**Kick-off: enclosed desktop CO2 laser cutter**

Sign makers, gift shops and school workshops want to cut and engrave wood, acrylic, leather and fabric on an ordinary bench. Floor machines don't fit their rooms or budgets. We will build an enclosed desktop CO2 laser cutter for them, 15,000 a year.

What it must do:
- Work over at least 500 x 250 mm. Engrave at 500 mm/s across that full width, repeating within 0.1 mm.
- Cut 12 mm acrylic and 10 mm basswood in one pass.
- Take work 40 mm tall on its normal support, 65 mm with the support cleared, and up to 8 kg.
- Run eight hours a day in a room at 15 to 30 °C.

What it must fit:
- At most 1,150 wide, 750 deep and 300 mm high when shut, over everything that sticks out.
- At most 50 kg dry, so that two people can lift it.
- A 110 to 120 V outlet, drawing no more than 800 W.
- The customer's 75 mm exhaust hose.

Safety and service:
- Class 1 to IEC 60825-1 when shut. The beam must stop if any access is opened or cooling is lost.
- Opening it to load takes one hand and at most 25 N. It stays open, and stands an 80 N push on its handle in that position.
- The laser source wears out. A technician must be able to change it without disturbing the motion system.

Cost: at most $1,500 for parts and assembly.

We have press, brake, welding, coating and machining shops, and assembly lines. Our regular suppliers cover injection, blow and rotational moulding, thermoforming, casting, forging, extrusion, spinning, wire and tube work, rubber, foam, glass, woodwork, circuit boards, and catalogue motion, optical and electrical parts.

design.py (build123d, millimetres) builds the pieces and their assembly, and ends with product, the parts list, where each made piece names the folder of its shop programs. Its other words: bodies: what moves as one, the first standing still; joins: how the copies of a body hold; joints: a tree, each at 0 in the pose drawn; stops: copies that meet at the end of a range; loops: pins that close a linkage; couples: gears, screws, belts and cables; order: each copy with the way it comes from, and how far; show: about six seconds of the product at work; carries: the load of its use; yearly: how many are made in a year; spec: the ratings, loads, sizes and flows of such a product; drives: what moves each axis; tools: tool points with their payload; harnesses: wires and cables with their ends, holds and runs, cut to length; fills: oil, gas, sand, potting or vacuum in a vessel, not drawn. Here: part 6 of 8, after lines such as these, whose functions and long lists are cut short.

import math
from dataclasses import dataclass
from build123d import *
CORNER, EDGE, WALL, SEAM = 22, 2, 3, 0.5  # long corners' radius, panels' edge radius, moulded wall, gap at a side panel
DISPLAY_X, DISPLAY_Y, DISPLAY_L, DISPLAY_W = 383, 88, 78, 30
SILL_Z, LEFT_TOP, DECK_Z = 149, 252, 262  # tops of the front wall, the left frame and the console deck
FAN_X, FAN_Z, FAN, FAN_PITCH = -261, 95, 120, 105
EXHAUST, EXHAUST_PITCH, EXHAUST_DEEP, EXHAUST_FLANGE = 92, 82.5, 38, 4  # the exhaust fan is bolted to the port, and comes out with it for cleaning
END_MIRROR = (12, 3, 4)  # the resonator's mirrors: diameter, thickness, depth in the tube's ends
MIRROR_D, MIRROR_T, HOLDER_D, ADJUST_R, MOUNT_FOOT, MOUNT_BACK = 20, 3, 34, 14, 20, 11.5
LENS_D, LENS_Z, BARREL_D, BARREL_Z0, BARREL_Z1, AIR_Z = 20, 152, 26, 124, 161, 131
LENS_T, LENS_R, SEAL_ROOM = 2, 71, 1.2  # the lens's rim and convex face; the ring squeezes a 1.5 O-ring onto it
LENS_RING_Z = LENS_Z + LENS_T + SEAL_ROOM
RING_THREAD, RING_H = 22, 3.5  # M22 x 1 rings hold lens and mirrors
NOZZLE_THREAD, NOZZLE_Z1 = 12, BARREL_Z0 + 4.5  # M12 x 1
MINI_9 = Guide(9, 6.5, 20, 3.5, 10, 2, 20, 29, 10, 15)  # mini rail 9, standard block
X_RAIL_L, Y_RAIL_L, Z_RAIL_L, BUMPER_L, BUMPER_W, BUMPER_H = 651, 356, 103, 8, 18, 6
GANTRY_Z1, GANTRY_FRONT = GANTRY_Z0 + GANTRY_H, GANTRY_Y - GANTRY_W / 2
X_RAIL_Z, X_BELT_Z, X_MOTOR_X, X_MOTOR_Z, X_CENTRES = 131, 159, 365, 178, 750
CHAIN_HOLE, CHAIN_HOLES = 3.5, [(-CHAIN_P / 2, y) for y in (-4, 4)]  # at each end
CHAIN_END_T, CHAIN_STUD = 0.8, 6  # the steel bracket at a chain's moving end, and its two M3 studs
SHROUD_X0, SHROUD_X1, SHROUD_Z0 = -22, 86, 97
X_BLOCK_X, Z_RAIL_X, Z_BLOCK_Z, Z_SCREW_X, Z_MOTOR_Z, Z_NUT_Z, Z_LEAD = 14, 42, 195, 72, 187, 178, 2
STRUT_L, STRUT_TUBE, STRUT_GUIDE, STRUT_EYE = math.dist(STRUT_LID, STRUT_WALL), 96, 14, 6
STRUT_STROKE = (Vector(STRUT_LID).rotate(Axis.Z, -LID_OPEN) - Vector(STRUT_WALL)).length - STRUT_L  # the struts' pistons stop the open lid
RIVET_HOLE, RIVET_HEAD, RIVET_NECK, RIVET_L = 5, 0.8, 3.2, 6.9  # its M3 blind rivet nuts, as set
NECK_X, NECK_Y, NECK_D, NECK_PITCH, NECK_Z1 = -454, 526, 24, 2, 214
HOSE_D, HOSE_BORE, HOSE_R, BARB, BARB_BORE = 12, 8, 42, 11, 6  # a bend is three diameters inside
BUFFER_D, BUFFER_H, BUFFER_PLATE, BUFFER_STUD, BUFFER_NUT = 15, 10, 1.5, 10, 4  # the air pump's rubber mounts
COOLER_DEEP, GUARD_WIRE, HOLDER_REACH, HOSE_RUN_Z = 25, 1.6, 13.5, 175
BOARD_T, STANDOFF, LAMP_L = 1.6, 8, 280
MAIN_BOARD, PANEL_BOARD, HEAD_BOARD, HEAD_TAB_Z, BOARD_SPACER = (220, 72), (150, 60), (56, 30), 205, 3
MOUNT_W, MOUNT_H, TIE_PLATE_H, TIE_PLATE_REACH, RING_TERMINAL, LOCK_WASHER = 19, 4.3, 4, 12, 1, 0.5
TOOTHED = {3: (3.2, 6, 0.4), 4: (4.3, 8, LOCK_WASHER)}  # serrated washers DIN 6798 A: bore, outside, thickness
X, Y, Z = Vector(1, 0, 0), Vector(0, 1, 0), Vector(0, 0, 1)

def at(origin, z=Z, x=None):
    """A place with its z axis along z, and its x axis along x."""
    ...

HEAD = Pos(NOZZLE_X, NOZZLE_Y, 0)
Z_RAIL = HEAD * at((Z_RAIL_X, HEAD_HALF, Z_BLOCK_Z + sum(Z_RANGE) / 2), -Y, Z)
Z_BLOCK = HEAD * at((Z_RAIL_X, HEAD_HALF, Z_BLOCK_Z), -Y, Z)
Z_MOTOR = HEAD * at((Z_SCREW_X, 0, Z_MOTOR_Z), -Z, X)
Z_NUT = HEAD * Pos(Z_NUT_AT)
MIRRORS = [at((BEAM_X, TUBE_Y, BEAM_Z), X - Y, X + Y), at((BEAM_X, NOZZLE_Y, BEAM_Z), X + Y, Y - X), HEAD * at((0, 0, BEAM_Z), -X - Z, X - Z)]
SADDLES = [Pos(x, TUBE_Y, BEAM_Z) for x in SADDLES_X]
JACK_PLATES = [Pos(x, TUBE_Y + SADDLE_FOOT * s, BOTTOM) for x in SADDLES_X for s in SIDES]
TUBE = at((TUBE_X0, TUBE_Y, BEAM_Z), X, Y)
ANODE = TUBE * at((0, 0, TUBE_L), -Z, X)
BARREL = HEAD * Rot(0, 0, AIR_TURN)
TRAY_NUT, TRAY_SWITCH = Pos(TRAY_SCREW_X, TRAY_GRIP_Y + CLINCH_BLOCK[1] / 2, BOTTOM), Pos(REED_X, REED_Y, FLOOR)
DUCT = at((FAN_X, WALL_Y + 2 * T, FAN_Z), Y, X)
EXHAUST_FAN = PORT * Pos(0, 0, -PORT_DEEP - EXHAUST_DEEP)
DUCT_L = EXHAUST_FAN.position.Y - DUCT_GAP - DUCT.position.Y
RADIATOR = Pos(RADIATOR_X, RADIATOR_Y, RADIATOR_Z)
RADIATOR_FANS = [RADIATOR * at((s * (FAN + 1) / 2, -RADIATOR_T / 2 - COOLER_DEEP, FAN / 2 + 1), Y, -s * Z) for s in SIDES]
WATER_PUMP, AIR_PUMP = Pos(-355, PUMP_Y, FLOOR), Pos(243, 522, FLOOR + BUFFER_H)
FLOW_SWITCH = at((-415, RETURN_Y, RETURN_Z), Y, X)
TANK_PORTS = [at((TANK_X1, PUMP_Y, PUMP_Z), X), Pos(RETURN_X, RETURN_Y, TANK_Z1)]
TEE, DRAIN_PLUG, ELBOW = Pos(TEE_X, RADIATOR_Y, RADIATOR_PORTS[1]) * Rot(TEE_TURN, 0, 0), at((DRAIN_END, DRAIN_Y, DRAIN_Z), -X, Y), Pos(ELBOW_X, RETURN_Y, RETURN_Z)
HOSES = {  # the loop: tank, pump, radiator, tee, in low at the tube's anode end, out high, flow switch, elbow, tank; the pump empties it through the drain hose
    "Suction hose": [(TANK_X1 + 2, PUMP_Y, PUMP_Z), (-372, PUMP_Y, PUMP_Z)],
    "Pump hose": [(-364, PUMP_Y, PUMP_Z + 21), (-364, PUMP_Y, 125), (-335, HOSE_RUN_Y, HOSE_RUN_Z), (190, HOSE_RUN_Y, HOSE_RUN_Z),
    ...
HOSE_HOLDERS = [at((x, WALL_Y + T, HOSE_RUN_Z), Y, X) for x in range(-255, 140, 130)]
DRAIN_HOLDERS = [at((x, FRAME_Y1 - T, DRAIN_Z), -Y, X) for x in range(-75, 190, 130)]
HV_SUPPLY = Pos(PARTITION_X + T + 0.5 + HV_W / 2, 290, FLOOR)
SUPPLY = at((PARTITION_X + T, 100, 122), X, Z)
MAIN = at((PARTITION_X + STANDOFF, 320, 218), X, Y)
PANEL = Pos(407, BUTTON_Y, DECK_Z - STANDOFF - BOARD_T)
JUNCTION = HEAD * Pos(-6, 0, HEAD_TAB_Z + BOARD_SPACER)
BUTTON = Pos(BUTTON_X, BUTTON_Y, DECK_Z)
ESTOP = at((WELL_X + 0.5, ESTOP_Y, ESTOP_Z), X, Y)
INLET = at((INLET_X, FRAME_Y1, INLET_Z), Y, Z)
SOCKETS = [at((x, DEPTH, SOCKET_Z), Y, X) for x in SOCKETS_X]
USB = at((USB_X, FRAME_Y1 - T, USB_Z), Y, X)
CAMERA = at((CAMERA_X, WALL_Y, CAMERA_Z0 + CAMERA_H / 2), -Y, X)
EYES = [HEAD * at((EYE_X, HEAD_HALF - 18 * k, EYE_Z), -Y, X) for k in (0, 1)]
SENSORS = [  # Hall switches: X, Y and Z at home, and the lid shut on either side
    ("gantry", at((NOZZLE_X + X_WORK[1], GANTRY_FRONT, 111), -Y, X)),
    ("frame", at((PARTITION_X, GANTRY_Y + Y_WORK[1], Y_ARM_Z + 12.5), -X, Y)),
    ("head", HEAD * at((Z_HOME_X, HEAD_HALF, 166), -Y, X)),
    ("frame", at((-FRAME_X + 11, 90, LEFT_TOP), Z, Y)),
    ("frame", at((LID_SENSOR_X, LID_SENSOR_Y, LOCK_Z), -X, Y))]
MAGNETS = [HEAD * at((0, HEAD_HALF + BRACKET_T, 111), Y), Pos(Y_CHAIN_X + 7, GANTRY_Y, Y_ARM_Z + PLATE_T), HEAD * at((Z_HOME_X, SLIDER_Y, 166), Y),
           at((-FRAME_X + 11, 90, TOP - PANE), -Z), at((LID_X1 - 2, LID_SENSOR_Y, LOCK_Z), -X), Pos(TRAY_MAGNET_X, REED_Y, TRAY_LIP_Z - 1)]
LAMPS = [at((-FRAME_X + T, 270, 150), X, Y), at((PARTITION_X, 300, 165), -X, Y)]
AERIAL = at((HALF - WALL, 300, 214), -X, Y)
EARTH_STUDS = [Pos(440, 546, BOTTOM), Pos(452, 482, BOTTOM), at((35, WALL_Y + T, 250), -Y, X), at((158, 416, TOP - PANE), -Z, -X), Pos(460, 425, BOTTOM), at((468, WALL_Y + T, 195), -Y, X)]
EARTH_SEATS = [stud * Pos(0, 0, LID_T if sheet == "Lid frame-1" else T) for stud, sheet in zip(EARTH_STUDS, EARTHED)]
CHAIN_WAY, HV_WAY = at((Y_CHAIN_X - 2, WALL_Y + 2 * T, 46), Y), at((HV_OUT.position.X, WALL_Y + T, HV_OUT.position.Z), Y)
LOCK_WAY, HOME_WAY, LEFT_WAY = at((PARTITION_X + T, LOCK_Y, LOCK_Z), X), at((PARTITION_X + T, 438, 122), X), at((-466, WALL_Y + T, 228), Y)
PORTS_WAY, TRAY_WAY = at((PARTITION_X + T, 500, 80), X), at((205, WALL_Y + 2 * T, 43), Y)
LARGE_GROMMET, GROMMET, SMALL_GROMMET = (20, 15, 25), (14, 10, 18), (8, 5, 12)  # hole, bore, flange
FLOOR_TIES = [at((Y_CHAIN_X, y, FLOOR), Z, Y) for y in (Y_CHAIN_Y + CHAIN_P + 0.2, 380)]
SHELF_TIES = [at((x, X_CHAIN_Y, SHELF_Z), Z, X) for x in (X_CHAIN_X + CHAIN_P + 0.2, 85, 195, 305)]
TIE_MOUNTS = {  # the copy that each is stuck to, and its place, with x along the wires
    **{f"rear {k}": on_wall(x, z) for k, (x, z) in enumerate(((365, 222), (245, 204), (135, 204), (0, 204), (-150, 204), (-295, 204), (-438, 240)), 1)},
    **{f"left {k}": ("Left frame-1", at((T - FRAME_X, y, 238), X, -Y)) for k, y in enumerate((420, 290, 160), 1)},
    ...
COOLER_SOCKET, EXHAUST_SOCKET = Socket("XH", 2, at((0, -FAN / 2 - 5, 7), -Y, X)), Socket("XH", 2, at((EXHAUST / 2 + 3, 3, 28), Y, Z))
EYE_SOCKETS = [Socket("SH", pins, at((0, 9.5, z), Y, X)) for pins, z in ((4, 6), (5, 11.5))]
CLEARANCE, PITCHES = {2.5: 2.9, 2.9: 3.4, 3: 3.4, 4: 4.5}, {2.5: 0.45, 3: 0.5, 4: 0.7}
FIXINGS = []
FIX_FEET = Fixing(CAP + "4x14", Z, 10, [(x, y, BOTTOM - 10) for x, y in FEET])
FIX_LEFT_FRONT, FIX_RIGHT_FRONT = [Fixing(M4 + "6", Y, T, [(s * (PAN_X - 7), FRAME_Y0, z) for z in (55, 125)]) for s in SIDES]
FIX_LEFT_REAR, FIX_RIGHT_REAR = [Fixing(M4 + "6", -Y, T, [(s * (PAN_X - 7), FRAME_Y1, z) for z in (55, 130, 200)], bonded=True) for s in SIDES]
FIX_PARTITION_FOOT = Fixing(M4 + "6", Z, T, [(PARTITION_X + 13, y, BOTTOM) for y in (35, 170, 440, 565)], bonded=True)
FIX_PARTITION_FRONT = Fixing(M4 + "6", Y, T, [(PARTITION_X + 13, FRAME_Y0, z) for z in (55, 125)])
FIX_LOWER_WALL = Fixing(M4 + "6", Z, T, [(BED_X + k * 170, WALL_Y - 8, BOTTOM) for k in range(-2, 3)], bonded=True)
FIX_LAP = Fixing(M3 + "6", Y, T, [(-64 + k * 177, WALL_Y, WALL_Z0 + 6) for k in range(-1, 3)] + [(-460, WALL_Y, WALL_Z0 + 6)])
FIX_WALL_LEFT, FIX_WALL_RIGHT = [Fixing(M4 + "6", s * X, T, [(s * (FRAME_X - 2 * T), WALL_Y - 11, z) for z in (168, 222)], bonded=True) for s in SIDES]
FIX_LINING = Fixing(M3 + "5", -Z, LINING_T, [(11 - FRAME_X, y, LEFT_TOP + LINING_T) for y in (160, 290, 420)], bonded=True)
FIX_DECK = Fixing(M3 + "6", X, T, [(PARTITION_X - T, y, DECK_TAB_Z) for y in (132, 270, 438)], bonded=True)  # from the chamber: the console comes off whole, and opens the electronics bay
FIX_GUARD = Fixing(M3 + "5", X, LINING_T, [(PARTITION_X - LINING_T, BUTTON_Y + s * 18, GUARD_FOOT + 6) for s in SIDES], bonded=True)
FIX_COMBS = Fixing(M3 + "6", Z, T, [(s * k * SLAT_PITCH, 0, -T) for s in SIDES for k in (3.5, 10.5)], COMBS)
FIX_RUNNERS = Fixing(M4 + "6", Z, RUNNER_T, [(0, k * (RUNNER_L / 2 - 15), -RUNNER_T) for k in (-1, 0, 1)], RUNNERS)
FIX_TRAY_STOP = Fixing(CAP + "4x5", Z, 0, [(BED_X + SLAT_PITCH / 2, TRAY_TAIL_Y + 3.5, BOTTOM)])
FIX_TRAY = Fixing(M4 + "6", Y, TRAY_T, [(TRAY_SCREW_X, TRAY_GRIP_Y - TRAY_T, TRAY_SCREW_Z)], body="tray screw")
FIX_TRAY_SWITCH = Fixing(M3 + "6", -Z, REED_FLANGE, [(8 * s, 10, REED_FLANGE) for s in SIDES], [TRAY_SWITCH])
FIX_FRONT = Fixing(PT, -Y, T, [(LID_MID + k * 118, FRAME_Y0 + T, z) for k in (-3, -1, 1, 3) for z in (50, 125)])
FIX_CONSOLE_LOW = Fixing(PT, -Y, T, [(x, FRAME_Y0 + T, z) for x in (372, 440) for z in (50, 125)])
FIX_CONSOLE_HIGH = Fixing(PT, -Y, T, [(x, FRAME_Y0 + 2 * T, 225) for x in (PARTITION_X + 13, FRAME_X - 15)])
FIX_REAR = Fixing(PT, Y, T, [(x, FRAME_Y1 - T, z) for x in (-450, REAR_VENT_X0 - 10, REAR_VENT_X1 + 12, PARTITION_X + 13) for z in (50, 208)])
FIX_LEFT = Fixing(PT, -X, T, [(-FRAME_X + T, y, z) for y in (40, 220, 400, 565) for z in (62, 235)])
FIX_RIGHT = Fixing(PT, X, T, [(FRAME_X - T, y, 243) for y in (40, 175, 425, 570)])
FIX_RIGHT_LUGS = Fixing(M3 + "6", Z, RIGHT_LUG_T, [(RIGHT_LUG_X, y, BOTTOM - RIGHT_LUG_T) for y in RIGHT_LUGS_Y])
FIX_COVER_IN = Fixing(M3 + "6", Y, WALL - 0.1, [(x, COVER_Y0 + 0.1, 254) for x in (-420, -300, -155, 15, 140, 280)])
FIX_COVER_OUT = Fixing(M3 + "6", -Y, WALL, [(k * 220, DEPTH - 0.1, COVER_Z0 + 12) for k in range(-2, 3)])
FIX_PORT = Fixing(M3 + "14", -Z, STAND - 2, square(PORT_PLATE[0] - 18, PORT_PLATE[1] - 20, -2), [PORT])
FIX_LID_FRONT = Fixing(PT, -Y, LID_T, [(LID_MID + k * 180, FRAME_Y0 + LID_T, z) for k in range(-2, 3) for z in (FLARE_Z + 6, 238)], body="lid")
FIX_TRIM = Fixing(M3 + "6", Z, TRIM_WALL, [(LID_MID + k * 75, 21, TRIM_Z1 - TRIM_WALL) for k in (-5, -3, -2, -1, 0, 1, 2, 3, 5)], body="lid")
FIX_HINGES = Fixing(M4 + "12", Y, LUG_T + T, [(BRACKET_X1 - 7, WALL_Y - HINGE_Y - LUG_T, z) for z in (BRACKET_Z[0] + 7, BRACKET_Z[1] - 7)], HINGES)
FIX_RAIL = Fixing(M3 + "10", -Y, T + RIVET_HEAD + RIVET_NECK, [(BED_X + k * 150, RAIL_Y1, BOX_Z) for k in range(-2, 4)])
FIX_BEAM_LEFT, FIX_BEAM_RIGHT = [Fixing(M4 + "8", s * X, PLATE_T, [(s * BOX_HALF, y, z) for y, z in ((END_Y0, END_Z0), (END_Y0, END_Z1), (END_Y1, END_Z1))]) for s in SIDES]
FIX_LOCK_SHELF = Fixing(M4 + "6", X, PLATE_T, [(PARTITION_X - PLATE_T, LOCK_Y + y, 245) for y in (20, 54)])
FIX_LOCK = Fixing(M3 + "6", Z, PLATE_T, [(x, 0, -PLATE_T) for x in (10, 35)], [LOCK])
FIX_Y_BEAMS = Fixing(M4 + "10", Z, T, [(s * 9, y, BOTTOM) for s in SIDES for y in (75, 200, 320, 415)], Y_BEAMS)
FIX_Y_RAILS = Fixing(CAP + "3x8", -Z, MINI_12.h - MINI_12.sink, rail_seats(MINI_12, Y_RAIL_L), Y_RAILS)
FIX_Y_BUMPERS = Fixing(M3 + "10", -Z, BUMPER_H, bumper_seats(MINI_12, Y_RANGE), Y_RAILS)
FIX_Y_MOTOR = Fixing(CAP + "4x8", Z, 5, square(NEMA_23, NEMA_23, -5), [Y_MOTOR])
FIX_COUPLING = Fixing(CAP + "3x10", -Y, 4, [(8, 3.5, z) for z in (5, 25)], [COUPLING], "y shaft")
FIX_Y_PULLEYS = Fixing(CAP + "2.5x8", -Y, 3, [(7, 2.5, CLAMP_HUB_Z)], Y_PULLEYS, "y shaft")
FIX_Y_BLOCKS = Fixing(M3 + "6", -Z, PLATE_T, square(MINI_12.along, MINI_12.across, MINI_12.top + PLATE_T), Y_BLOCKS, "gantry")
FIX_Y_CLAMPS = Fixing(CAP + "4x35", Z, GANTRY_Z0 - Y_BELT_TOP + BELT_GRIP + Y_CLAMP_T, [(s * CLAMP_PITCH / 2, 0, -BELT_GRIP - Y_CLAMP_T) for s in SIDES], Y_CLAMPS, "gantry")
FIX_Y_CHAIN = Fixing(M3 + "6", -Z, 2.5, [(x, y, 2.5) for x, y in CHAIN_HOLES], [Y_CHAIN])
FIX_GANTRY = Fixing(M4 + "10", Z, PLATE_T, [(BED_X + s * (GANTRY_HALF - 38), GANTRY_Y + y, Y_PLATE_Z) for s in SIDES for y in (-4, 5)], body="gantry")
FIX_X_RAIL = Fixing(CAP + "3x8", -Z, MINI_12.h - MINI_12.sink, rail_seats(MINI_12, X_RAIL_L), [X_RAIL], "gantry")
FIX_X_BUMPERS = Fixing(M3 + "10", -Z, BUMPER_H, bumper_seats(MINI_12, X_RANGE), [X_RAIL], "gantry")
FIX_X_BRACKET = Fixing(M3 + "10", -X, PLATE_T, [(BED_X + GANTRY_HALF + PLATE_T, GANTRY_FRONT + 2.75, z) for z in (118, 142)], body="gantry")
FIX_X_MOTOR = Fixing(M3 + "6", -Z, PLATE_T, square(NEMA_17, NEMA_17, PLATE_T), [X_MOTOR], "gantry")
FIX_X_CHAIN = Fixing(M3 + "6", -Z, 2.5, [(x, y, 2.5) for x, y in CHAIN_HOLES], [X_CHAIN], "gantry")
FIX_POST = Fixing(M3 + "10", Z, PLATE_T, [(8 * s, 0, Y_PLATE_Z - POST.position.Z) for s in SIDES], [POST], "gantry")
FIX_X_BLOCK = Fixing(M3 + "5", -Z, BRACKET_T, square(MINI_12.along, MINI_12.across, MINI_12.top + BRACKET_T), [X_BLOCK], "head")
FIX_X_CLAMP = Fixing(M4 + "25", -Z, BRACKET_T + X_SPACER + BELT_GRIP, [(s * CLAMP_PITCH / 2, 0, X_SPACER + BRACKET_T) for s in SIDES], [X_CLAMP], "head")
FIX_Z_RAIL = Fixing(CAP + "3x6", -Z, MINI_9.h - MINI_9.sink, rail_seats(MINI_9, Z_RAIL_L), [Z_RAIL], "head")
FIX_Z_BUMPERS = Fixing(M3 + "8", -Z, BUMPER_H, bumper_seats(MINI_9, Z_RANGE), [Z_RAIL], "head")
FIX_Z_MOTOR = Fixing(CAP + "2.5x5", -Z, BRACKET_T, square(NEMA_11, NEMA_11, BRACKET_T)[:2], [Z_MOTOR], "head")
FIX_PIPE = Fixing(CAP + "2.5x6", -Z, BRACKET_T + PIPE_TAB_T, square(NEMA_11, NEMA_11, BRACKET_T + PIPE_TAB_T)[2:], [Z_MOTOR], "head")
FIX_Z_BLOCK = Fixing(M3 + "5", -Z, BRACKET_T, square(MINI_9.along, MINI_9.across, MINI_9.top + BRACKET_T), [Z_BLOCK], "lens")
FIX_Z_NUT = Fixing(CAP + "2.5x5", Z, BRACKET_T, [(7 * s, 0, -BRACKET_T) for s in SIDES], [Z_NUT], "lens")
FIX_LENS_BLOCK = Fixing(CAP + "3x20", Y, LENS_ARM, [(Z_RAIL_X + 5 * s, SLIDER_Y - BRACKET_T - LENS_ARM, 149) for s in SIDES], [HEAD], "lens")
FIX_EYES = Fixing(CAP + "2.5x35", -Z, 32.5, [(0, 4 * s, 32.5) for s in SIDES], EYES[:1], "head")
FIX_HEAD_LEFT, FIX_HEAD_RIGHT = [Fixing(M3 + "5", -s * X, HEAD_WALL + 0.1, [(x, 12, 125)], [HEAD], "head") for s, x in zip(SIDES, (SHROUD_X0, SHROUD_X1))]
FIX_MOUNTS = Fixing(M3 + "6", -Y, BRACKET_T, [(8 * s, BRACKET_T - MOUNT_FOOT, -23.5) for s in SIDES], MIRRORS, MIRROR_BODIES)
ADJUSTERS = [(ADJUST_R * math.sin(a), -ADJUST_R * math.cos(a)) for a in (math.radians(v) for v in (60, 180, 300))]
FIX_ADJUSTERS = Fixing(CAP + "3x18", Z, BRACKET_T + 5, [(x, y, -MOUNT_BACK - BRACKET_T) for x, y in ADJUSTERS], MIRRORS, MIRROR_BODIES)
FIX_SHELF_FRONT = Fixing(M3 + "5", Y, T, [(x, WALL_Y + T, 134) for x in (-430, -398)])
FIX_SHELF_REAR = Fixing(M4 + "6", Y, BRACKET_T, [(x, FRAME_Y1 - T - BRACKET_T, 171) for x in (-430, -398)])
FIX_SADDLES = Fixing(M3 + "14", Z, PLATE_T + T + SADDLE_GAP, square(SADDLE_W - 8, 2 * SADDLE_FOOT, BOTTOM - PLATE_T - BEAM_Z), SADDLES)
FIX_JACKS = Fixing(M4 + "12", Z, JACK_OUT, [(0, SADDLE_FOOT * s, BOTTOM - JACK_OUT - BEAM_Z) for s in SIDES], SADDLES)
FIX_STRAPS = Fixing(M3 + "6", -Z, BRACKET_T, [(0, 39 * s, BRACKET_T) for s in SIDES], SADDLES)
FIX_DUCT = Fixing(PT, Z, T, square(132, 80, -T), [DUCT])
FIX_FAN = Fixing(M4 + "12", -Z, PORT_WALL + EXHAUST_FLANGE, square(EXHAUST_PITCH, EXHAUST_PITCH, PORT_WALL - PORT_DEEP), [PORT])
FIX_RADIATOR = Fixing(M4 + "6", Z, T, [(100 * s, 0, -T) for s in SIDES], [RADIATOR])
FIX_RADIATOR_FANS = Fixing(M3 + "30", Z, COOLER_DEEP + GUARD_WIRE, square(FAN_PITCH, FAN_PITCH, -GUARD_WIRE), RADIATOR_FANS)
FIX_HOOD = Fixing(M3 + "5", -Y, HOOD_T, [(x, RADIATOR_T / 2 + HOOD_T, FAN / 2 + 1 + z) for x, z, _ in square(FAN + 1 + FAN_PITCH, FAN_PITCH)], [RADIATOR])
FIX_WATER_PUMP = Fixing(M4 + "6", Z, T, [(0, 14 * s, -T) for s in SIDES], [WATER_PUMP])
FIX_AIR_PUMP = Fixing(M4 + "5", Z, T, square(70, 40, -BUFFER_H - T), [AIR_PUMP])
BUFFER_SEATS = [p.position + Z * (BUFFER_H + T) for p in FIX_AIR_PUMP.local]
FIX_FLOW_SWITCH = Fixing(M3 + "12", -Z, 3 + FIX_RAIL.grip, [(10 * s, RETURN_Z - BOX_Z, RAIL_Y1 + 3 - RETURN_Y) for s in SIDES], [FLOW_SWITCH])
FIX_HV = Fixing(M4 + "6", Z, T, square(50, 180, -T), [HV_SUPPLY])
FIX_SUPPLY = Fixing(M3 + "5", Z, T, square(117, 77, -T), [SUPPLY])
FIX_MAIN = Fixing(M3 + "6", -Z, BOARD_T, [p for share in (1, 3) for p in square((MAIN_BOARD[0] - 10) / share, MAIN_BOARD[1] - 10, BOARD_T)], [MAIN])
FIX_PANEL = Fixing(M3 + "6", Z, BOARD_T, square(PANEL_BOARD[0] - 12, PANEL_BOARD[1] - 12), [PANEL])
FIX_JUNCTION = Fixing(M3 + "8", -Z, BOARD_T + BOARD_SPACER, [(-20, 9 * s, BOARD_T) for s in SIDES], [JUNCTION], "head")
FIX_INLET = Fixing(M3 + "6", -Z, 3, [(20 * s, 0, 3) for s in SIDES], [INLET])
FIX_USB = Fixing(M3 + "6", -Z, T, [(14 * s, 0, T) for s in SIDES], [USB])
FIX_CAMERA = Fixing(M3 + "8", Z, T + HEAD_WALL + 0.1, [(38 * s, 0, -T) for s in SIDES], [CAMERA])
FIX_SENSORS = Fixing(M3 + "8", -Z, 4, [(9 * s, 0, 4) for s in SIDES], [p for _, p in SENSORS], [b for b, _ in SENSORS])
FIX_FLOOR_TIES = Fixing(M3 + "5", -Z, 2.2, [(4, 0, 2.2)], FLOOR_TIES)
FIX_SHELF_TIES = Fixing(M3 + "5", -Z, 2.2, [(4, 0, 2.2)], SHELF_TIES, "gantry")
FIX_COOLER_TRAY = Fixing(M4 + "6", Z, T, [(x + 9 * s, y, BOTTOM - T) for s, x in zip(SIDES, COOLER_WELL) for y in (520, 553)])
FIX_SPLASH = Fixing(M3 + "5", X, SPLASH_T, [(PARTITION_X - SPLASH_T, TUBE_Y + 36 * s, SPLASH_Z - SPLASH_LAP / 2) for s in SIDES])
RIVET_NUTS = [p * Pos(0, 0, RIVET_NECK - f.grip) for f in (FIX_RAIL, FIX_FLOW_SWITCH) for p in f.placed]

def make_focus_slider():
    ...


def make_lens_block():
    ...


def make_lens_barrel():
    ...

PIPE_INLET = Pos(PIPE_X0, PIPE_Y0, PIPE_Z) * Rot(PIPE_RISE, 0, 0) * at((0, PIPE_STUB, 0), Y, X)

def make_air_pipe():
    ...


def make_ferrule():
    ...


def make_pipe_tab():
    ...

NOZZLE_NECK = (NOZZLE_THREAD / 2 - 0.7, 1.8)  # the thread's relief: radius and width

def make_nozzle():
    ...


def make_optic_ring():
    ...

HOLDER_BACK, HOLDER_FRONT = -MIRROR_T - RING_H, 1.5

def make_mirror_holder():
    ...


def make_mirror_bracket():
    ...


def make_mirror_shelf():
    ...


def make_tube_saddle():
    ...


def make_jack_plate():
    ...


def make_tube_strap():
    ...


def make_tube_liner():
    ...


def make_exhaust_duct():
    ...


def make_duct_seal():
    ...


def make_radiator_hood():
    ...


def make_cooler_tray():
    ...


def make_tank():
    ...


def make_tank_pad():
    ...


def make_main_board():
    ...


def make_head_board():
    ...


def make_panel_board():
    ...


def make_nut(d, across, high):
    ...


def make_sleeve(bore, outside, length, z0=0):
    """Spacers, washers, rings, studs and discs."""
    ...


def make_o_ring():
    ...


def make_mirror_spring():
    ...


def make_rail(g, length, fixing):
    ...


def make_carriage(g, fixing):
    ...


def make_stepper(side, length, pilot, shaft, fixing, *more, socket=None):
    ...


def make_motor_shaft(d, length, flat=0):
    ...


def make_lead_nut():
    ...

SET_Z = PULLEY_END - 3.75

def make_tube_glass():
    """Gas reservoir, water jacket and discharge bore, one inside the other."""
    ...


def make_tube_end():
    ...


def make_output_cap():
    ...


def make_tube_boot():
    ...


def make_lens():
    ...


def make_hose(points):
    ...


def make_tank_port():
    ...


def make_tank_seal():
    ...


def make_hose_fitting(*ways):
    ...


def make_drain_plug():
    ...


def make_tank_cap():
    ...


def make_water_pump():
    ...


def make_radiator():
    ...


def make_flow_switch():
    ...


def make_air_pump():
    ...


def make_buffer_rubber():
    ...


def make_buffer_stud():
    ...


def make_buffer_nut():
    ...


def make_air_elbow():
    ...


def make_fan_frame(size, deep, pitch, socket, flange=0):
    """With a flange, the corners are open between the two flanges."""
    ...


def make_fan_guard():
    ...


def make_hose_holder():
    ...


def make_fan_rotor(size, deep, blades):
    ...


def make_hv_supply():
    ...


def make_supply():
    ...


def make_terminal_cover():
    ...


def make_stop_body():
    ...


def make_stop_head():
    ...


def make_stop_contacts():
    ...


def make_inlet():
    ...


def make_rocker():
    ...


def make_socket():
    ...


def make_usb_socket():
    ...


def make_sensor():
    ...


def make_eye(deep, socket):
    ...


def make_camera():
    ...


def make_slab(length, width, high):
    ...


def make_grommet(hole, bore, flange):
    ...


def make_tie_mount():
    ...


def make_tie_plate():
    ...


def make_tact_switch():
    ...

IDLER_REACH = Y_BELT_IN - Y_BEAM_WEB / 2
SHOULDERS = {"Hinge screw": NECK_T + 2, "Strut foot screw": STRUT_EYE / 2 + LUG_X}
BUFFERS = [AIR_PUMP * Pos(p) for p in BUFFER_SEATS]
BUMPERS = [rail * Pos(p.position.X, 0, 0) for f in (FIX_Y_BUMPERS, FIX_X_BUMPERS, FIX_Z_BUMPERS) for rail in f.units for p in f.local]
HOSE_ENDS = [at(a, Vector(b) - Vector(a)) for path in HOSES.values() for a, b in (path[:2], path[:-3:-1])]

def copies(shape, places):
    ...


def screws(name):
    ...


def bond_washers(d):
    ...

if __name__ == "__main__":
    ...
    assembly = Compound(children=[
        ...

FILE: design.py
        Z_RAIL * make_rail(MINI_9, Z_RAIL_L, FIX_Z_RAIL),  # Z rail-1
        Z_BLOCK * make_carriage(MINI_9, FIX_Z_BLOCK),  # Z carriage-1
        Z_MOTOR * make_stepper(28, 32, 22, 5, FIX_Z_MOTOR, FIX_PIPE),  # Z motor-1
        Z_MOTOR * make_motor_shaft(5, Z_MOTOR_Z - SHROUD_Z0),  # Z screw-1
        Z_NUT * make_lead_nut(),  # Z nut-1
        HEAD * make_focus_slider(),  # Focus slider-1
        HEAD * make_lens_block(),  # Lens block-1
        BARREL * make_lens_barrel(),  # Lens barrel-1
        HEAD * make_nozzle(),  # Nozzle-1
        HEAD * Pos(0, 0, LENS_Z) * make_lens(),  # Lens-1
        HEAD * Pos(0, 0, LENS_RING_Z - SEAL_ROOM / 2) * make_o_ring(),  # Lens seal-1
        BARREL * Pos(0, 0, AIR_Z) * make_air_elbow(),  # Air elbow-1
        HEAD * make_air_pipe(),  # Air pipe-1
        HEAD * make_pipe_tab(),  # Pipe tab-1
        HEAD * PIPE_INLET * make_ferrule(),  # Pipe ferrule-1
        EYES[0] * make_eye(18, EYE_SOCKETS[0]),  # Head camera-1
        EYES[1] * make_eye(14.5, EYE_SOCKETS[1]),  # Range finder-1
        make_mirror_shelf(),  # Mirror shelf-1
        *copies(make_mirror_bracket(), MIRRORS),  # Mirror bracket
        *copies(make_mirror_holder(), MIRRORS),  # Mirror holder
        *copies(make_sleeve(0, MIRROR_D, MIRROR_T, -MIRROR_T), MIRRORS),  # Mirror
        *copies(make_optic_ring(), [m * at((0, 0, -MIRROR_T), -Z) for m in MIRRORS] + [HEAD * Pos(0, 0, LENS_RING_Z)]),  # Optic ring
        *copies(make_mirror_spring(), [m * Pos(x, y, -MOUNT_BACK) for m in MIRRORS for x, y in ADJUSTERS]),  # Mirror spring
        *copies(make_nut(3, 5.5, 1.5), [m * Pos(x, y, HOLDER_FRONT) for m in MIRRORS for x, y in ADJUSTERS]),  # Lock nut M3
        *copies(make_tube_saddle(), SADDLES),  # Tube saddle
        *copies(make_jack_plate(), JACK_PLATES),  # Jack plate
        *copies(make_tube_strap(), SADDLES),  # Tube strap
        *copies(make_tube_liner(), [p * Rot(0, 90, 0) for p in SADDLES]),  # Tube liner
        TUBE * make_tube_glass(),  # Laser tube-1
        *copies(make_tube_end(), [TUBE, ANODE]),  # Laser tube end
        ANODE * make_tube_boot(),  # Anode boot-1
        ANODE * make_sleeve(0, *END_MIRROR),  # Tube reflector-1
        TUBE * make_sleeve(0, *END_MIRROR),  # Output coupler-1
        TUBE * make_output_cap(),  # Output cap-1
        make_tank(),  # Tank-1
        Pos(NECK_X, NECK_Y, NECK_Z1) * make_tank_cap(),  # Tank cap-1
        *copies(make_tank_port(), TANK_PORTS),  # Tank port
        *copies(make_tank_seal(), TANK_PORTS),  # Tank seal
        make_tank_pad(),  # Tank pad-1
        WATER_PUMP * make_water_pump(),  # Water pump-1
        RADIATOR * make_radiator(),  # Radiator-1
        make_radiator_hood(),  # Radiator hood-1
        make_cooler_tray(),  # Cooler tray-1
        *copies(make_fan_frame(FAN, COOLER_DEEP, FAN_PITCH, COOLER_SOCKET), RADIATOR_FANS),  # Radiator fan
        *copies(make_fan_rotor(FAN, COOLER_DEEP, 7), RADIATOR_FANS),  # Radiator fan rotor
        *copies(make_fan_guard(), RADIATOR_FANS),  # Fan guard
        FLOW_SWITCH * make_flow_switch(),  # Flow switch-1
        make_hose(HOSES["Suction hose"]),  # Suction hose-1
        make_hose(HOSES["Pump hose"]),  # Pump hose-1
        make_hose(HOSES["Feed hose"]),  # Feed hose-1
        TEE * make_hose_fitting(-X, X, Y),  # Drain tee-1
        make_hose(HOSES["Inlet hose"]),  # Inlet hose-1
        make_hose(HOSES["Outlet hose"]),  # Outlet hose-1
        make_hose(HOSES["Return hose"]),  # Return hose-1
        ELBOW * make_hose_fitting(X, -Z),  # Return elbow-1
        make_hose(HOSES["Tank hose"]),  # Tank hose-1
        make_hose(HOSES["Drain hose"]),  # Drain hose-1
        DRAIN_PLUG * make_drain_plug(),  # Drain plug-1
        *copies(make_sleeve(HOSE_D, HOSE_D + 1.4, 6, 2), HOSE_ENDS),  # Hose clip
        *copies(make_hose_holder(), HOSE_HOLDERS + DRAIN_HOLDERS),  # Hose holder
        DUCT * make_exhaust_duct(),  # Exhaust duct-1
        DUCT * Pos(0, 0, DUCT_L) * make_duct_seal(),  # Duct seal-1
        EXHAUST_FAN * make_fan_frame(EXHAUST, EXHAUST_DEEP, EXHAUST_PITCH, EXHAUST_SOCKET, EXHAUST_FLANGE),  # Exhaust fan-1
        EXHAUST_FAN * make_fan_rotor(EXHAUST, EXHAUST_DEEP, 5),  # Exhaust fan rotor-1
        *copies(make_nut(4, 7, 3.2), [p * at((0, 0, -FIX_FAN.grip), -Z) for p in FIX_FAN.placed]),  # Fan nut
        AIR_PUMP * make_air_pump(),  # Air pump-1
        *copies(make_buffer_rubber(), BUFFERS),  # Pump mount
        *copies(make_buffer_stud(), BUFFERS),  # Pump mount top
        *copies(make_buffer_nut(), BUFFERS),  # Pump mount base
        HV_SUPPLY * make_hv_supply(),  # HV supply-1
        SUPPLY * make_supply(),  # Supply-1
        SUPPLY * make_terminal_cover(),  # Terminal cover-1
        MAIN * make_main_board(),  # Main board-1
        JUNCTION * make_head_board(),  # Head board-1
        *copies(make_sleeve(3.2, 6, BOARD_SPACER, -BOARD_T - BOARD_SPACER), FIX_JUNCTION.placed),  # Board spacer
        PANEL * make_panel_board(),  # Panel board-1
        *copies(make_sleeve(3, 4.2, STANDOFF), [p * Pos(0, 0, -BOARD_T - STANDOFF) for p in FIX_MAIN.placed + FIX_PANEL.placed]),  # Standoff
        Pos(DISPLAY_X, DISPLAY_Y, DECK_Z - STANDOFF) * make_slab(DISPLAY_L, DISPLAY_W, STANDOFF),  # Display-1
        BUTTON * Pos(0, 0, -STANDOFF) * make_tact_switch(),  # Start switch-1
        BUTTON * Pos(0, 0, 2 - STANDOFF) * make_sleeve(0, 3.5, 3),  # Start switch plunger-1
        ESTOP * make_sleeve(22.3, 60, 0.5, -0.5),  # Stop plate-1
        ESTOP * make_stop_body(),  # Stop body-1
        ESTOP * make_stop_head(),  # Stop head-1
        ESTOP * make_sleeve(22, 29, 6, -6.5 - WALL),  # Stop nut-1
        ESTOP * make_stop_contacts(),  # Stop contacts-1
        INLET * make_inlet(),  # Mains inlet-1
        INLET * make_rocker(),  # Mains rocker-1
        SOCKETS[0] * make_socket(),  # Socket-1
        SOCKETS[1] * make_socket(),  # Five-pin socket-1
        *copies(make_nut(12, 15, 3), [p * Pos(0, 0, -WALL - 3) for p in SOCKETS]),  # Socket nut
        USB * make_usb_socket(),  # USB socket-1
        CAMERA * make_camera(),  # Camera-1
        *copies(make_sensor(), [p for _, p in SENSORS]),  # Sensor
        *copies(make_sleeve(0, 10, 3), MAGNETS),  # Magnet
        *copies(make_slab(LAMP_L, 8, 2), LAMPS),  # Lamp strip
        AERIAL * make_slab(40, 12, 0.6),  # Aerial-1
        *copies(make_sleeve(0, 4, 10), EARTH_STUDS),  # Earth stud
        *copies(make_sleeve(*TOOTHED[4]), EARTH_SEATS),  # Earth washer
        *copies(make_nut(4, 7, 3.2), [p * Pos(0, 0, LOCK_WASHER + RING_TERMINAL) for p in EARTH_SEATS]),  # Earth nut
        *bond_washers(3),  # Bond washer M3
        *bond_washers(4),  # Bond washer M4
        *copies(make_grommet(*LARGE_GROMMET), [CHAIN_WAY, PORTS_WAY]),  # Large grommet
        *copies(make_grommet(*GROMMET), [LOCK_WAY, HOME_WAY, LEFT_WAY, TRAY_WAY]),  # Grommet
        HV_WAY * make_grommet(*SMALL_GROMMET),  # Small grommet-1
        *copies(make_tie_mount(), [p for _, p in TIE_MOUNTS.values()]),  # Tie mount
        *copies(make_tie_plate(), FLOOR_TIES + SHELF_TIES),  # Tie plate
        *screws("ISO7380 M3x5"),  # Button screw M3x5
        *screws("ISO7380 M3x6"),  # Button screw M3x6
        *screws("ISO7380 M3x8"),  # Button screw M3x8
        *screws("ISO7380 M3x10"),  # Button screw M3x10
        *screws("ISO7380 M3x12"),  # Button screw M3x12
        *screws("ISO7380 M3x14"),  # Button screw M3x14
        *screws("ISO7380 M3x30"),  # Button screw M3x30
        *screws("ISO7380 M4x5"),  # Button screw M4x5
        *screws("ISO7380 M4x6"),  # Button screw M4x6
        *screws("ISO7380 M4x8"),  # Button screw M4x8
        *screws("ISO7380 M4x10"),  # Button screw M4x10
        *screws("ISO7380 M4x12"),  # Button screw M4x12
        *screws("ISO7380 M4x25"),  # Button screw M4x25
        *screws("ISO4762 M2.5x5"),  # Cap screw M2.5x5
        *screws("ISO4762 M2.5x6"),  # Cap screw M2.5x6
        *screws("ISO4762 M2.5x8"),  # Cap screw M2.5x8
        *screws("ISO4762 M2.5x35"),  # Cap screw M2.5x35
        *screws("ISO4762 M3x6"),  # Cap screw M3x6
        *screws("ISO4762 M3x8"),  # Cap screw M3x8
        *screws("ISO4762 M3x10"),  # Cap screw M3x10
        *screws("ISO4762 M3x18"),  # Cap screw M3x18
        *screws("ISO4762 M3x20"),  # Cap screw M3x20
        *screws("ISO4762 M4x5"),  # Cap screw M4x5
        *screws("ISO4762 M4x8"),  # Cap screw M4x8
        *screws("ISO4762 M4x14"),  # Cap screw M4x14
        *screws("ISO4762 M4x35"),  # Cap screw M4x35
        *screws("TAPPING 2.9x9.5"),  # Tapping screw 2.9x9.5
    ])


# ================================================================ product
GREY, BLACK, POWDER, ZINC, ANODISED = "#4a4f57 plastic", "black plastic", "black paint", "zinc steel", "black anodised aluminium"
STEEL, PLATE, PLASTIC, PROFILE = "steel DC01", "mild steel S235", "PC-ABS V0", "aluminium 6063-T6"


def made(material, finish, *pieces, **more):
    return {n: {"folder": n.lower().replace(" ", "_"), "material": material, "finish": finish, **more} for n in pieces}


def bought(name, material, finish, grams, **more):
    return {"bought": name, "material": material, "finish": finish, "grams": grams, **more}


def thread(d, pitch, start, end, male=False):
    return {"male": male, "d": d, "pitch": pitch, "from": list(start), "to": list(end)}


def tapped(fixing, frame=None):
    """The threads that a fixing's screws find in a bought unit."""
    ends = lambda p: [(p * Pos(0, 0, -z)).position for z in (fixing.grip, fixing.length + 0.5)]
    return [thread(fixing.d, PITCHES[fixing.d], *ends(p)) for p in fixing.spots(frame)]


X_GUIDE, Y_GUIDE = [f"profile rail and carriage miniature 12, long, {n} long, 3.72 kN" for n in (X_RAIL_L, Y_RAIL_L)]
Z_GUIDE = f"profile rail and carriage miniature 9, standard, {Z_RAIL_L} long, 1.86 kN"
X_STEPPER, Y_STEPPER = "hybrid stepper motor NEMA 17 x 40, D shaft 5, 0.42 N m, 1.7 A", "hybrid stepper motor NEMA 23 x 56, shaft 8, 1.2 N m, 2.8 A"
Z_STEPPER = "lead screw stepper motor 11 x 32, Tr5 x 2, 90 long, 0.06 N m"
X_IDLE, Y_IDLE = [f"toothed idler HTD 3M, 20 teeth, ball bearings, on a {n} M5 stud" for n in ("short", "long")]
GAS_SPRING = f"gas spring 6/15, stroke 50, length {STRUT_L + STRUT_STROKE:.0f}, 350 N, damped both ways, eyes 8 and 6"  # the lid lifts with 17 N, and rises by itself from 22 degrees
LASER = "CO2 laser tube 55 W, 50 x 850, water-cooled, 18 kV 22 mA"
FUME_FAN, COOLER_FAN = "axial fan with brushless motor, 92 x 38, 24 V 23 W, 249 m3/h, 260 Pa", "axial fan with brushless motor, 120 x 25, 24 V 7 W, 190 m3/h, 75 Pa"
STOP = "emergency stop button for a 22 hole, long 40 head, twist release, 2 NC, 250 V 10 A"
MAINS = "mains inlet IEC 60320 C14 with two-pole rocker switch and 10 A fuse, flanged"
BUFFER = "rubber buffer mount 15 x 10 M4, stud 10 mm and tapped hole"
BOLT, TACT, GX = "solenoid bolt 24 V 5 W, stroke 10, spring return", "tact switch 6 x 6 x 5", "GX aviation connector, 12 mm panel socket"
BEARING = "flanged deep groove ball bearing F688ZZ, 8 x 16 x 5"

PIECES = {
    **made(STEEL, POWDER, "Chassis pan", "Left frame", "Left lining", "Right frame", "Partition", "Board guard", "Console deck", "Slat comb", "Tray", "Lid frame", "Lock shelf", "Mirror shelf",
           "Tube saddle", "Tube strap", "Mirror bracket", "Head plate", "Focus slider", "X motor bracket", "Hinge bracket", "Radiator hood", "Cooler tray"),
    **made(STEEL, "#9a948c paint", "Lower wall", "Upper wall"),
    **made(STEEL, ZINC, "Left carriage plate", "Right carriage plate"),
    **made(PLATE, ZINC, "Hinge arm", "Hinge neck", "Strut bracket", "Jack plate"),
    **made(PLATE, POWDER, "Hinge beam", "Beam end"),
    **made(PLASTIC, GREY, "Front panel", "Console front", "Left panel", "Right panel", "Rear panel", "Tube cover", "Lid front", "Exhaust port"),
    **made(PLASTIC, "#9a948c plastic", "Head cover", "Camera housing"),
    **made(PLASTIC, BLACK, "Exhaust duct"),
    **made("aluminium A380", "brushed aluminium", "Handle strip"),
    **made("acrylic", "black glass", "Console pane"),
    **made("PC", "#8fc4ff plastic", "Light ring"),
    **made("PC", BLACK, "Camera cover", "Pane mask"),
    **made("PC", "clear", "Camera window"),
    **made("PC V0", "#ff7800 glass", "Glare film"),
    **made("PC V0", BLACK, "Splash guard"),
    **made("foam", "black rubber", "Lid tape", "Pane tape", "Tank pad", "Duct seal"),
    **made("rubber PU", "black rubber", "Bumper"),
    **made("rubber", "black rubber", "Sill pad"),
    **made("silicone", "black rubber", "Tube liner"),
    **made(PROFILE, ANODISED, "Slat", "Tray runner", "Y beam", "Gantry beam", "Y belt block", "X belt block", "Y belt clamp", "X belt clamp"),
    **made("aluminium 6061-T6", ANODISED, "Lens block"),
    **made("aluminium 6061-T6", "aluminium", "Start button", "Mirror post"),
    **made("aluminium 6061-T6", ANODISED, "Mirror holder", threads=[thread(RING_THREAD, 1, (0, 0, -MIRROR_T - RING_H), (0, 0, 0.5 - MIRROR_T))]),
    **made("aluminium 6061-T6", ANODISED, "Optic ring", threads=[thread(RING_THREAD, 1, (0, 0, 0), (0, 0, RING_H), True)]),
    **made("aluminium 6061-T6", ANODISED, "Lens barrel", threads=[thread(RING_THREAD, 1, (0, 0, BARREL_Z1), (0, 0, LENS_RING_Z)), thread(NOZZLE_THREAD, 1, (0, 0, BARREL_Z0), (0, 0, NOZZLE_Z1))]),
    **made("brass C360", "brass", "Nozzle", threads=[thread(NOZZLE_THREAD, 1, (0, 0, BARREL_Z0 + NOZZLE_NECK[1]), (0, 0, NOZZLE_Z1), True)]),
    **made("steel C45", "steel", "Cross shaft"),
    **made("steel C45", ZINC, "Strut bush"),
    **made("brass C260", "brass", "Air pipe", "Pipe tab"),
    **made("HDPE", "white plastic", "Tank", threads=[thread(NECK_D, NECK_PITCH, (NECK_X, NECK_Y, NECK_Z1 - 12), (NECK_X, NECK_Y, NECK_Z1), True)]),
    **made("FR4", "green plastic", "Main board", "Panel board", "Head board"),

    **{f.piece: {"bought": f.screw} for f in FIXINGS},
    **{name: {"bought": standard} for name, standard in (
        ("Nut M3", "ISO4032 M3"), ("Nut M4", "ISO4032 M4"), ("Lock nut M5", "ISO4035 M5"), ("Set screw M3x4", "ISO4026 M3x4"), ("Set screw M3x5", "ISO4026 M3x5"), ("Lid stud", "STUD M4x10"),
        ("Earth stud", "STUD M4x10"), ("Earth nut", "ISO4032 M4"), ("Standoff", "STANDOFF M3x8"), ("Magnet", "MAGNET 10x3"), ("Lens seal", "ORING 17x1.5"),
        ("Lock nut M3", "ISO4035 M3"), ("Strut screw", "ISO7380 M6x25"), ("Strut nut", "ISO7040 M6"), ("Hinge nut", "ISO7040 M5"), ("Chain nut", "ISO4032 M3"), ("Fan nut", "ISO4032 M4"),
        ("Dowel", "ISO2338 4x8"))},
    "Laser window": bought("toughened appliance glass pane 823 x 417.5 x 3.2, smoked, edges ground to +-0.3, corners R1, one bevel of 2", "soda-lime glass", "black glass", 2745),
    "Tray nut": bought("self-clinching right-angle nut M4, for 1.5 sheet", "steel", ZINC, 4, threads=tapped(FIX_TRAY, TRAY_NUT)),
    "Bearing outer ring": bought(BEARING, "bearing steel", "ground steel", 3.3),
    "Bearing inner ring": bought(BEARING, "bearing steel", "ground steel", 1.4),
    "Nut M5": bought("serrated flange nut M5, class 8, zinc plated, DIN 6923", "steel", ZINC, 2.1, threads=[thread(5, 0.8, (0, 0, 0), (0, 0, 5))]),
    "Rivet nut": bought("blind rivet nut M3, flat head, sheet 0.5-2, steel", "steel", ZINC, 0.9, set=True, threads=[thread(3, 0.5, (0, 0, -RIVET_NECK), (0, 0, -RIVET_L))]),
    "Foot": bought("rubber foot 30 x 28, screw hole M4, 21 kg", "rubber", "#55585c rubber", 20),
    "Pivot bush": bought("flanged plastic plain bush 6 x 7 x 4.5, flange 11 x 0.8", "PA6-GF30", "#55585c plastic", 0.13),
    **{name: bought(f"shoulder screw 6 x {length:.0f}, M5, class 12.9", "alloy steel 42CrMo4", ZINC, round(4 + 0.22 * length), threads=[thread(5, 0.8, (0, 0, -length), (0, 0, -length - 9.5), True)])
       for name, length in SHOULDERS.items()},
    "Board spacer": bought("spacer sleeve 3.2 x 6 x 3", "PA6", "white plastic", 0.1),
    "Strut tube": bought(GAS_SPRING, "mild steel S235", POWDER, 53),
    "Strut rod": bought(GAS_SPRING, "steel C45", "chrome", 27),
    "Lock solenoid": bought(BOLT, "steel", ZINC, 60, threads=tapped(FIX_LOCK)),
    "Lock bolt": bought(BOLT, "steel", "steel", 7),
    "X rail": bought(X_GUIDE, "bearing steel", "ground steel", 420),
    "X carriage": bought(X_GUIDE, "bearing steel", "ground steel", 54, threads=tapped(FIX_X_BLOCK)),
    "Y rail": bought(Y_GUIDE, "bearing steel", "ground steel", 228),
    "Y carriage": bought(Y_GUIDE, "bearing steel", "ground steel", 54, threads=tapped(FIX_Y_BLOCKS)),
    "Z rail": bought(Z_GUIDE, "bearing steel", "ground steel", 39),
    "Z carriage": bought(Z_GUIDE, "bearing steel", "ground steel", 16, threads=tapped(FIX_Z_BLOCK)),
    "Shaft spacer": bought("spacer sleeve 8.1 x 10.4 x 15.5", "aluminium", "aluminium", 1.5),
    "X pulley": bought("timing pulley HTD 3M, 20 teeth, 9 mm belt, bore 5", "aluminium 6061", "aluminium", 11, threads=[thread(3, 0.5, (2.5, 0, SET_Z), (7, 0, SET_Z))]),
    "Y pulley": bought("timing pulley HTD 3M, 20 teeth, 9 mm belt, clamping hub, bore 8", "aluminium 6061", "aluminium", 13, threads=tapped(FIX_Y_PULLEYS)),
    "X idler": bought(X_IDLE, "aluminium 6061", "aluminium", 10),
    "X idler axle": bought(X_IDLE, "steel", "steel", 11, threads=[thread(5, 0.8, (0, 0, GANTRY_Z1 - X_BELT_Z), (0, 0, GANTRY_Z1 - X_BELT_Z - 12), True)]),
    "Y idler": bought(Y_IDLE, "aluminium 6061", "aluminium", 10),
    "Y idler axle": bought(Y_IDLE, "steel", "steel", 30, threads=[thread(5, 0.8, (0, 0, -IDLER_REACH), (0, 0, -IDLER_REACH - 12), True)]),
    "X belt": bought("timing belt round-tooth 3 mm, 9 wide, 1560 long, 520 teeth", "rubber", "black rubber", 33, flexible=True),
    "Y belt": bought("timing belt round-tooth 3 mm, 9 wide, 816 long, 272 teeth", "rubber", "black rubber", 19, flexible=True),
    "Coupling": bought("clamping beam coupling 25 x 30, bores 8 and 8", "aluminium", "aluminium", 30, threads=tapped(FIX_COUPLING)),
    "X motor": bought(X_STEPPER, "laminated steel", POWDER, 280, threads=tapped(FIX_X_MOTOR)),
    "X motor shaft": bought(X_STEPPER, "stainless steel 303", "ground steel", 5),
    "Y motor": bought(Y_STEPPER, "laminated steel", POWDER, 690),
    "Y motor shaft": bought(Y_STEPPER, "stainless steel 303", "ground steel", 11),
    "Z motor": bought(Z_STEPPER, "laminated steel", POWDER, 110, threads=tapped(FIX_Z_MOTOR) + tapped(FIX_PIPE)),
    "Z screw": bought(Z_STEPPER, "stainless steel 304", "steel", 13, threads=[thread(5, Z_LEAD, (0, 0, 2), (0, 0, Z_MOTOR_Z - SHROUD_Z0), True)]),
    "Z nut": bought(Z_STEPPER, "brass", "brass", 8, threads=[thread(5, Z_LEAD, (0, 0, -7), (0, 0, 3))] + tapped(FIX_Z_NUT)),
    "X chain": bought("drag chain 10 x 15 inside, R 38, travel 606", "PA6-GF30", BLACK, 92),
    "Y chain": bought("drag chain 10 x 15 inside, R 38, travel 311", "PA6-GF30", BLACK, 58),
    "Chain end": bought("steel end bracket for a drag chain 24 wide, two M3 studs", "steel", ZINC, 7, threads=[thread(3, 0.5, (x, y, 0), (x, y, CHAIN_STUD), True) for x, y in CHAIN_HOLES]),
    "Lens": bought("zinc selenide lens 20, f 50.8, coated for 10.6 um", "zinc selenide", "#e0a020 clear", 4),
    "Mirror": bought("molybdenum laser mirror 20 x 3", "molybdenum", "chrome", 10),
    "Mirror spring": bought("compression spring 0.6 x 5, free length 8, 5.5 coils, ends closed and ground, 4.4 N/mm", "spring steel", "steel", 0.2, flexible=True),
    "Air elbow": bought("miniature barbed elbow, M5 to a 4 barb, 10 bar", "brass", "chrome", 6, threads=[thread(5, 0.8, (BARREL_D / 2, 0, 0), (BARREL_D / 2 - 4, 0, 0), True)]),
    "Pipe ferrule": bought("solder-on hose ferrule for 4 tube, 5 x 2", "brass", "brass", 0.07),
    "Head camera": bought("close-range camera module 16 MP, 5 V 1 W", "PC", BLACK, 6),
    "Range finder": bought("optical range finder module 5 V 0.2 W", "PC", BLACK, 4),
    "Camera": bought("wide-angle camera module 16 MP, 5 V 1 W", "PC", BLACK, 9),
    "Laser tube": bought(LASER, "borosilicate glass 3.3", "clear", 850),
    "Laser tube end": bought(LASER, "stainless steel 304", "steel", 80),
    "Anode boot": bought(LASER, "silicone", "red rubber", 30),
    "Tube reflector": bought(LASER, "crystal silicon", "gold", 0.8),
    "Output coupler": bought(LASER, "zinc selenide", "#e0a020 clear", 1.8),
    "Output cap": bought(LASER, "silicone", "red rubber", 3),
    "Tank cap": bought("screw cap 24 x 2 with liner and vent", "PP", "white plastic", 5, threads=[thread(NECK_D, NECK_PITCH, (0, 0, -14), (0, 0, 0))]),
    "Tank port": bought("push-in tank barb for 8 hose, spigot 9", "PP", "white plastic", 1),
    "Tank seal": bought("EPDM tank grommet seal for a 13 hole, spigot 9", "rubber EPDM", "black rubber", 0.7),
    "Drain tee": bought("barbed tee for 8 hose", "PP", "white plastic", 2),
    "Return elbow": bought("barbed elbow for 8 hose", "PP", "white plastic", 1.5),
    "Drain plug": bought("barbed end stopper for 8 hose", "PP", "white plastic", 2),
    "Water pump": bought("brushless water pump 24 V 10 W, 5 l/min, 8 barbs", "PPS-GF40", BLACK, 120, threads=tapped(FIX_WATER_PUMP)),
    "Radiator": bought("radiator 275 x 122 x 27, 8 barbs, with thermistor", "aluminium", POWDER, 420, threads=tapped(FIX_RADIATOR) + tapped(FIX_HOOD) + tapped(FIX_RADIATOR_FANS, RADIATOR)),
    "Radiator fan": bought(COOLER_FAN, "PBT-GF30", BLACK, 110),
    "Radiator fan rotor": bought(COOLER_FAN, "PBT-GF30", BLACK, 50),
    "Exhaust fan": bought(FUME_FAN, "PBT-GF30", BLACK, 150),
    "Exhaust fan rotor": bought(FUME_FAN, "PBT-GF30", BLACK, 70),
    "Flow switch": bought("paddle-wheel water flow sensor, Hall pulse output, 98 Hz for 1 l/min, 5 V, 8 barbs", "acetal (POM)", "white plastic", 30),
    **{name: bought("silicone hose 8 x 12", "silicone", "white rubber", round(0.075 * sum(map(math.dist, path, path[1:]))), flexible=True, tube=HOSE_D) for name, path in HOSES.items()},
    "Hose clip": bought("spring band hose clip 12", "spring steel", ZINC, 1.5, flexible=True),
    "Hose holder": bought("self-adhesive snap-in pipe holder 12", "PA6", BLACK, 1.2),
    "Fan guard": bought("wire finger guard 120", "steel", "chrome", 32),
    "Air pump": bought("diaphragm air pump 24 V 25 W, 30 l/min, 1.5 bar", "aluminium", "aluminium", 560, threads=[thread(4, 0.7, p, p + Z * (BUFFER_STUD + 0.5)) for p in BUFFER_SEATS]),
    "Pump mount": bought(BUFFER, "rubber", "black rubber", 1.4),
    "Pump mount top": bought(BUFFER, "steel", ZINC, 2.9, threads=[thread(4, 0.7, (0, 0, 0), (0, 0, BUFFER_STUD), True)]),
    "Pump mount base": bought(BUFFER, "steel", ZINC, 2.3, threads=[thread(4, 0.7, (0, 0, -BUFFER_H), (0, 0, BUFFER_NUT - BUFFER_H))]),
    "HV supply": bought("CO2 laser power supply 110 V 400 W, 30 kV ignition, 6 to 24 mA, with fan", "aluminium", "aluminium", 2200, threads=tapped(FIX_HV)),
    "Supply": bought("enclosed power supply 24 V 150 W, 6.5 A, 159 x 97 x 30", "aluminium", "aluminium", 480, threads=tapped(FIX_SUPPLY)),
    "Terminal cover": bought("clip-on cover for a 7-pole barrier strip, pitch 9.5", "PC", "clear", 1.6),
    "Display": bought("LED status display 78 x 30, 5 V 0.5 W", "PC", BLACK, 14),
    "Start switch": bought(TACT, "PA6", BLACK, 0.2),
    "Start switch plunger": bought(TACT, "PA6", BLACK, 0.05),
    "Stop plate": bought("emergency stop legend plate 60, 22 hole", "PC", "yellow plastic", 1.5),
    "Stop body": bought(STOP, "PA6", "yellow plastic", 14, threads=[thread(22, 1.5, (0, 0, -13), (0, 0, -0.5), True)]),
    "Stop head": bought(STOP, "PA6", "#d22a26 plastic", 14),
    "Stop nut": bought(STOP, "PA6", "grey plastic", 4, threads=[thread(22, 1.5, (0, 0, -6.5 - WALL), (0, 0, -0.5 - WALL))]),
    "Stop contacts": bought(STOP, "PA6", "grey plastic", 28),
    "Mains inlet": bought(MAINS, "PA6", BLACK, 28),
    "Mains rocker": bought(MAINS, "PC", "red plastic", 1.5),
    **{name: bought(f"{GX}, {pins} pins, with leads", "zinc", "chrome", 7, threads=[thread(12, 1, (0, 0, -9), (0, 0, 0), True)]) for name, pins in (("Socket", 4), ("Five-pin socket", 5))},
    "Socket nut": bought("panel nut M12 x 1, 15 across flats", "zinc", "chrome", 1.5, threads=[thread(12, 1, (0, 0, 0), (0, 0, 3))]),
    "USB socket": bought("USB-C panel socket with lead", "PVC", BLACK, 12, threads=tapped(FIX_USB)),
    "Sensor": bought("Hall switch 5 V, either pole, on at 15 mT and off at 10, 26 x 10 x 6, with lead", "PBT-GF30", BLACK, 3),
    "Tray switch": bought("flange-mount reed switch 28 x 19 x 6.5, normally open, 200 V 0.5 A, with lead", "PBT-GF30", BLACK, 4),
    "Lamp strip": bought("LED strip 24 V 4 W, 280 x 8, self-adhesive", "aluminium", "white plastic", 8),
    "Aerial": bought("self-adhesive foil aerial 2.4 GHz, 40 x 12, with U.FL lead", "polyimide", BLACK, 1),
    **{name: bought(f"serrated lock washer DIN 6798 A {TOOTHED[d][0]}", "spring steel", ZINC, grams) for name, d, grams in (("Earth washer", 4, 0.1), ("Bond washer M3", 3, 0.05), ("Bond washer M4", 4, 0.1))},
    **{name: bought(f"push-in rubber grommet for a {hole} mm hole, bore {bore}, 1.5 mm panel", "rubber", "black rubber", grams, flexible=True)
       for name, (hole, bore, _), grams in (("Large grommet", LARGE_GROMMET, 1.9), ("Grommet", GROMMET, 1.1), ("Small grommet", SMALL_GROMMET, 0.5))},
    "Tie mount": bought("self-adhesive cable tie mount 19 x 19", "PA6", BLACK, 0.8),
    "Tie plate": bought("strain relief plate for a drag chain 15 wide, 2 teeth", "PA6-GF30", BLACK, 0.7),
}


def each(piece, *numbers):
    return [f"{piece}-{k}" for k in numbers]


def ones(*pieces):
    return [f"{piece}-1" for piece in pieces]


def both(*pieces):
    return [copy for piece in pieces for copy in each(piece, 1, 2)]


def mirror_mount(k):
    return [f"{piece}-{k}" for piece in ("Mirror bracket", "Mirror holder", "Mirror", "Optic ring")] + [f"{piece}-{3 * k - n}" for piece in ("Mirror spring", "Lock nut M3") for n in (2, 1, 0)]


def earth_point(k):
    return [f"Earth {piece}-{k}" for piece in ("stud", "washer", "nut")]


def xyz(v):
    return [round(c, 4) for c in v]


def way_of(place, local=Z):
    return (place * Pos(local)).position - place.position
